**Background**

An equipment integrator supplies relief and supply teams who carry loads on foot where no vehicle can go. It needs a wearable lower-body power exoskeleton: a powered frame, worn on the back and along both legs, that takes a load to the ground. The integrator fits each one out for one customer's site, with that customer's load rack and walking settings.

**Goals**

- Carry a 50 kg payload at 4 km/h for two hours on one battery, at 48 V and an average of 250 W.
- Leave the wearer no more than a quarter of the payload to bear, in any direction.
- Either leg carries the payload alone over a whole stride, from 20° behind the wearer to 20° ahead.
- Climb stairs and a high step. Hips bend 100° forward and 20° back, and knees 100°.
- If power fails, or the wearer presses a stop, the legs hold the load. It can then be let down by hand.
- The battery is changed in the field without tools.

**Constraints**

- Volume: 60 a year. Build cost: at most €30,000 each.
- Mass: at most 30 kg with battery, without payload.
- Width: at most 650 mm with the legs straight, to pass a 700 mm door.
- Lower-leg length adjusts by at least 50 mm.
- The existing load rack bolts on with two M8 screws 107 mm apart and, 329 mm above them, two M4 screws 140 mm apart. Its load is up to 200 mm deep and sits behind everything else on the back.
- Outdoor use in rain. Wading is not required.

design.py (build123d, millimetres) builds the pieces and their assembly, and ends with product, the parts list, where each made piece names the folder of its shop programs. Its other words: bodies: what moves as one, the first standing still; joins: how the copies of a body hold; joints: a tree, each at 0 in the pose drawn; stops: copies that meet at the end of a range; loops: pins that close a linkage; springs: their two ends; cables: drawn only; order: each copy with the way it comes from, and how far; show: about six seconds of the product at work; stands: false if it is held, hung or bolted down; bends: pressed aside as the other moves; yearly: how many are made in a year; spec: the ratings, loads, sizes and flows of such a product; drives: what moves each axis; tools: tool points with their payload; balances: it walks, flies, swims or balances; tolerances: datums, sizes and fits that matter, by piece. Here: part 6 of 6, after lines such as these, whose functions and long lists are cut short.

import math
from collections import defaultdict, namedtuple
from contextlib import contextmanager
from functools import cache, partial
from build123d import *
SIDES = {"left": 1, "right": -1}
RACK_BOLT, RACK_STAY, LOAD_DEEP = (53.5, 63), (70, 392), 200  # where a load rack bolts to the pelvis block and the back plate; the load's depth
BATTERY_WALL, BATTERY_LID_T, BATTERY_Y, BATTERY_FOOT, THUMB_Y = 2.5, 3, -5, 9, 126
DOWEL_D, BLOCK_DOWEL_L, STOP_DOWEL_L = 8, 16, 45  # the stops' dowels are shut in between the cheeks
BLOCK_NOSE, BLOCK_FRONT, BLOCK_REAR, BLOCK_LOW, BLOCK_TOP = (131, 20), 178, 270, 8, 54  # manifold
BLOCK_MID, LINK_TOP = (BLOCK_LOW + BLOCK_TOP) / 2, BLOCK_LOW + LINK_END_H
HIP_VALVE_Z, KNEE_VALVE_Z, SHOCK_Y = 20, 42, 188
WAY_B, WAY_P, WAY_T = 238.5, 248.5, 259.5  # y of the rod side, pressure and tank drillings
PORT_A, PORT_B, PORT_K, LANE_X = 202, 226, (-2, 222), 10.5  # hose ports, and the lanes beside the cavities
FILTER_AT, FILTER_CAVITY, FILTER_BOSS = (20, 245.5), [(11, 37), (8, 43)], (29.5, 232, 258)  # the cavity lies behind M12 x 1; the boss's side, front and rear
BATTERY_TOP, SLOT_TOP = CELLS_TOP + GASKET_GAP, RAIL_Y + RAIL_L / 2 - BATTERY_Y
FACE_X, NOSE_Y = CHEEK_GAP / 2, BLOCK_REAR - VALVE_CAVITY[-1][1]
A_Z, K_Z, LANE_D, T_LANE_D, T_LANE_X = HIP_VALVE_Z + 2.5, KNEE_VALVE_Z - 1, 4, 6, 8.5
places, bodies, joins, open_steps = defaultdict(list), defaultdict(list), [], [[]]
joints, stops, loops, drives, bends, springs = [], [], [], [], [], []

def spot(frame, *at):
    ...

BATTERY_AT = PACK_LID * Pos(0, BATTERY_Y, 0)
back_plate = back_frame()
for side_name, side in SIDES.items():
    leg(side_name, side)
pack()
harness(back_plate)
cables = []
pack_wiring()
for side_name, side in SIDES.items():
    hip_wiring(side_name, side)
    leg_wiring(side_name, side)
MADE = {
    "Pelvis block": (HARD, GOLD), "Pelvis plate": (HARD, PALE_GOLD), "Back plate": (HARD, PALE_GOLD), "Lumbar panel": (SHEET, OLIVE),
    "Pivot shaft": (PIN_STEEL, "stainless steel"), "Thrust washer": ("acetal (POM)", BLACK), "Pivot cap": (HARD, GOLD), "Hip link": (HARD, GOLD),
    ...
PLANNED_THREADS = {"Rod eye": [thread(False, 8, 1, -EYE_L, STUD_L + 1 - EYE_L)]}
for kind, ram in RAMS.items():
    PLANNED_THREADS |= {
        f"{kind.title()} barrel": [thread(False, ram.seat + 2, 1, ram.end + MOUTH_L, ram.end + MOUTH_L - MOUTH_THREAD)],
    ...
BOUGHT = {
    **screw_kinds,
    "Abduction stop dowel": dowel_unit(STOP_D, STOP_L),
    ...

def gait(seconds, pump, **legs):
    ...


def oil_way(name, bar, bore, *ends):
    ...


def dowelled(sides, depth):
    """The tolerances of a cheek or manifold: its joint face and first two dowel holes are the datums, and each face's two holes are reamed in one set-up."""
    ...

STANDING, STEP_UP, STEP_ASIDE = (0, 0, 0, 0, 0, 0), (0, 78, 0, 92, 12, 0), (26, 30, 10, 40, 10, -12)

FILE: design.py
LEADING, TRAILING, BRACING = (0, 40, 0, 12, 8, 0), (0, -18, 0, 38, -8, 0), (10, 0, 15, 0, 0, -10)
product = {
    "name": "Hydraulic load-carrying leg exoskeleton",
    "yearly": 60,
    "pieces": {
        **{name: {"folder": name.lower().replace(" ", "_"), "material": material, "finish": finish, **({"threads": PLANNED_THREADS[name]} if name in PLANNED_THREADS else {})} for name, (material, finish) in MADE.items()},
        **BOUGHT,
    },
    "bodies": dict(bodies),
    "joins": joins,
    "joints": joints,
    "stops": stops,
    "loops": loops,
    "bends": bends,
    "springs": springs,
    "drives": drives,
    "tolerances": {
        **{f"Hip cheek {name}": dowelled([s], BLOCK_DOWEL_L / 4) for name, s in SIDES.items()},
        **{f"Manifold {name}": dowelled([-s, s], -BLOCK_DOWEL_L / 4) for name, s in SIDES.items()},
    },
    "tools": [{"on": "Pelvis block-1", "at": spot(BATTERY_AT, 0, 0, BATTERY_TOP + BATTERY_LID_T + LOAD_DEEP / 2), "payload_kg": 50}],  # the middle of a load on the rack, behind the battery
    "balances": True,  # it walks, but it is the wearer who keeps it upright
    "stands": False,  # it is worn, or hangs by its shoulder loops
    # Supply rails. Every cable has its return.
    #   48 V, 32 A rated and 75 A peak: battery (own 80 A protection) > 100 A dock > 80 A fuse > 100 A contactor, all in 10 mm2; the return goes from the dock to a stud.
    #      For each leg, 16 A rated and 37 A peak: 40 A fuse > 50 A pelvis socket > harness (2 x 4 mm2) > servo drive (20 A, 40 A peak) > pump motor with its Hall sensors.
    #   24 V, 4 A: 5 A fuse > main switch > converter > controller J1. It feeds the contactor's coil (Q1, on J6), and by J2, J3 and the harness each hip board's J1 (1 A).
    #      The stop button (J5) lies in that coil's circuit, so it cuts both drives and leaves the logic on. The valves are the brakes: without current they shut the oil in.
    #      Each hip board drives its fan (J3) and the four coils of its two valves (J2; 0.33 A each, one of a valve at a time, Q1 to Q4 over the shunt R4).
    #   5 V, 0.5 A: each hip board's U1 > pump sensor (J4), load pin (J5), hip encoder (J7), and by J6 and the leg cable the leg board,
    #      whose plugs feed the knee's pressure sensor and encoder, both inertial sensors and the heel board > three load cells. Their signals come back to the hip board's processor.
    #   3.3 V, 0.2 A: U2 of the controller and of each hip board > processor and CAN transceiver. One CAN bus joins controller, hip boards, servo drives (J8) and inertial sensors.
    "cables": cables,
    "order": open_steps[0],
    "show": [
        gait(1.5, 720, left=STEP_UP, right=STANDING),
        gait(1.7, 1440, left=TRAILING, right=LEADING),
        gait(1.5, 2160, left=BRACING, right=STEP_ASIDE),
        gait(1.3, 2880, left=STANDING, right=STANDING),
    ],
    "spec": {
        "grams": 24000,
        "volts": 48, "watts": 250, "run_hours": 2,
        "loads": [{"in": f"{kind} barrel-1", "bar": 210} for kind in ("Hip", "Knee")],
        "flows": [oil_way(name, *way) for name in SIDES for way in (
            (5, 3, (-FACE_X - 1, WAY_T, BLOCK_MID), (0, WAY_T, BLOCK_TOP - 1)),  # tank to pump
            (180, 3, (*FILTER_AT, BLOCK_TOP - 1), (*FILTER_AT, BLOCK_MID)),  # pump into the filter
            (180, 2, (FILTER_AT[0] - 7, WAY_P, HIP_VALVE_Z), (0, WAY_P, BLOCK_MID)),  # filter round the hip valve to the knee valve
            (210, 3, (PORT_K[0], NOSE_Y - 2, K_Z), (*PORT_K, BLOCK_TOP - 2)),  # knee valve to its hose
            (210, 2.5, (0, NOSE_Y - 2, A_Z), (LANE_X, PORT_A, BLOCK_TOP - 6)),  # hip valve to its two hoses
            (210, 2.5, (LANE_X - 3, WAY_B, HIP_VALVE_Z), (LANE_X, PORT_B, BLOCK_TOP - 6)),
            (5, 3, (-T_LANE_X, WAY_T, BLOCK_MID), (0, SHOCK_Y, BLOCK_MID)),  # tank to the shock valves
        )],
    },
}
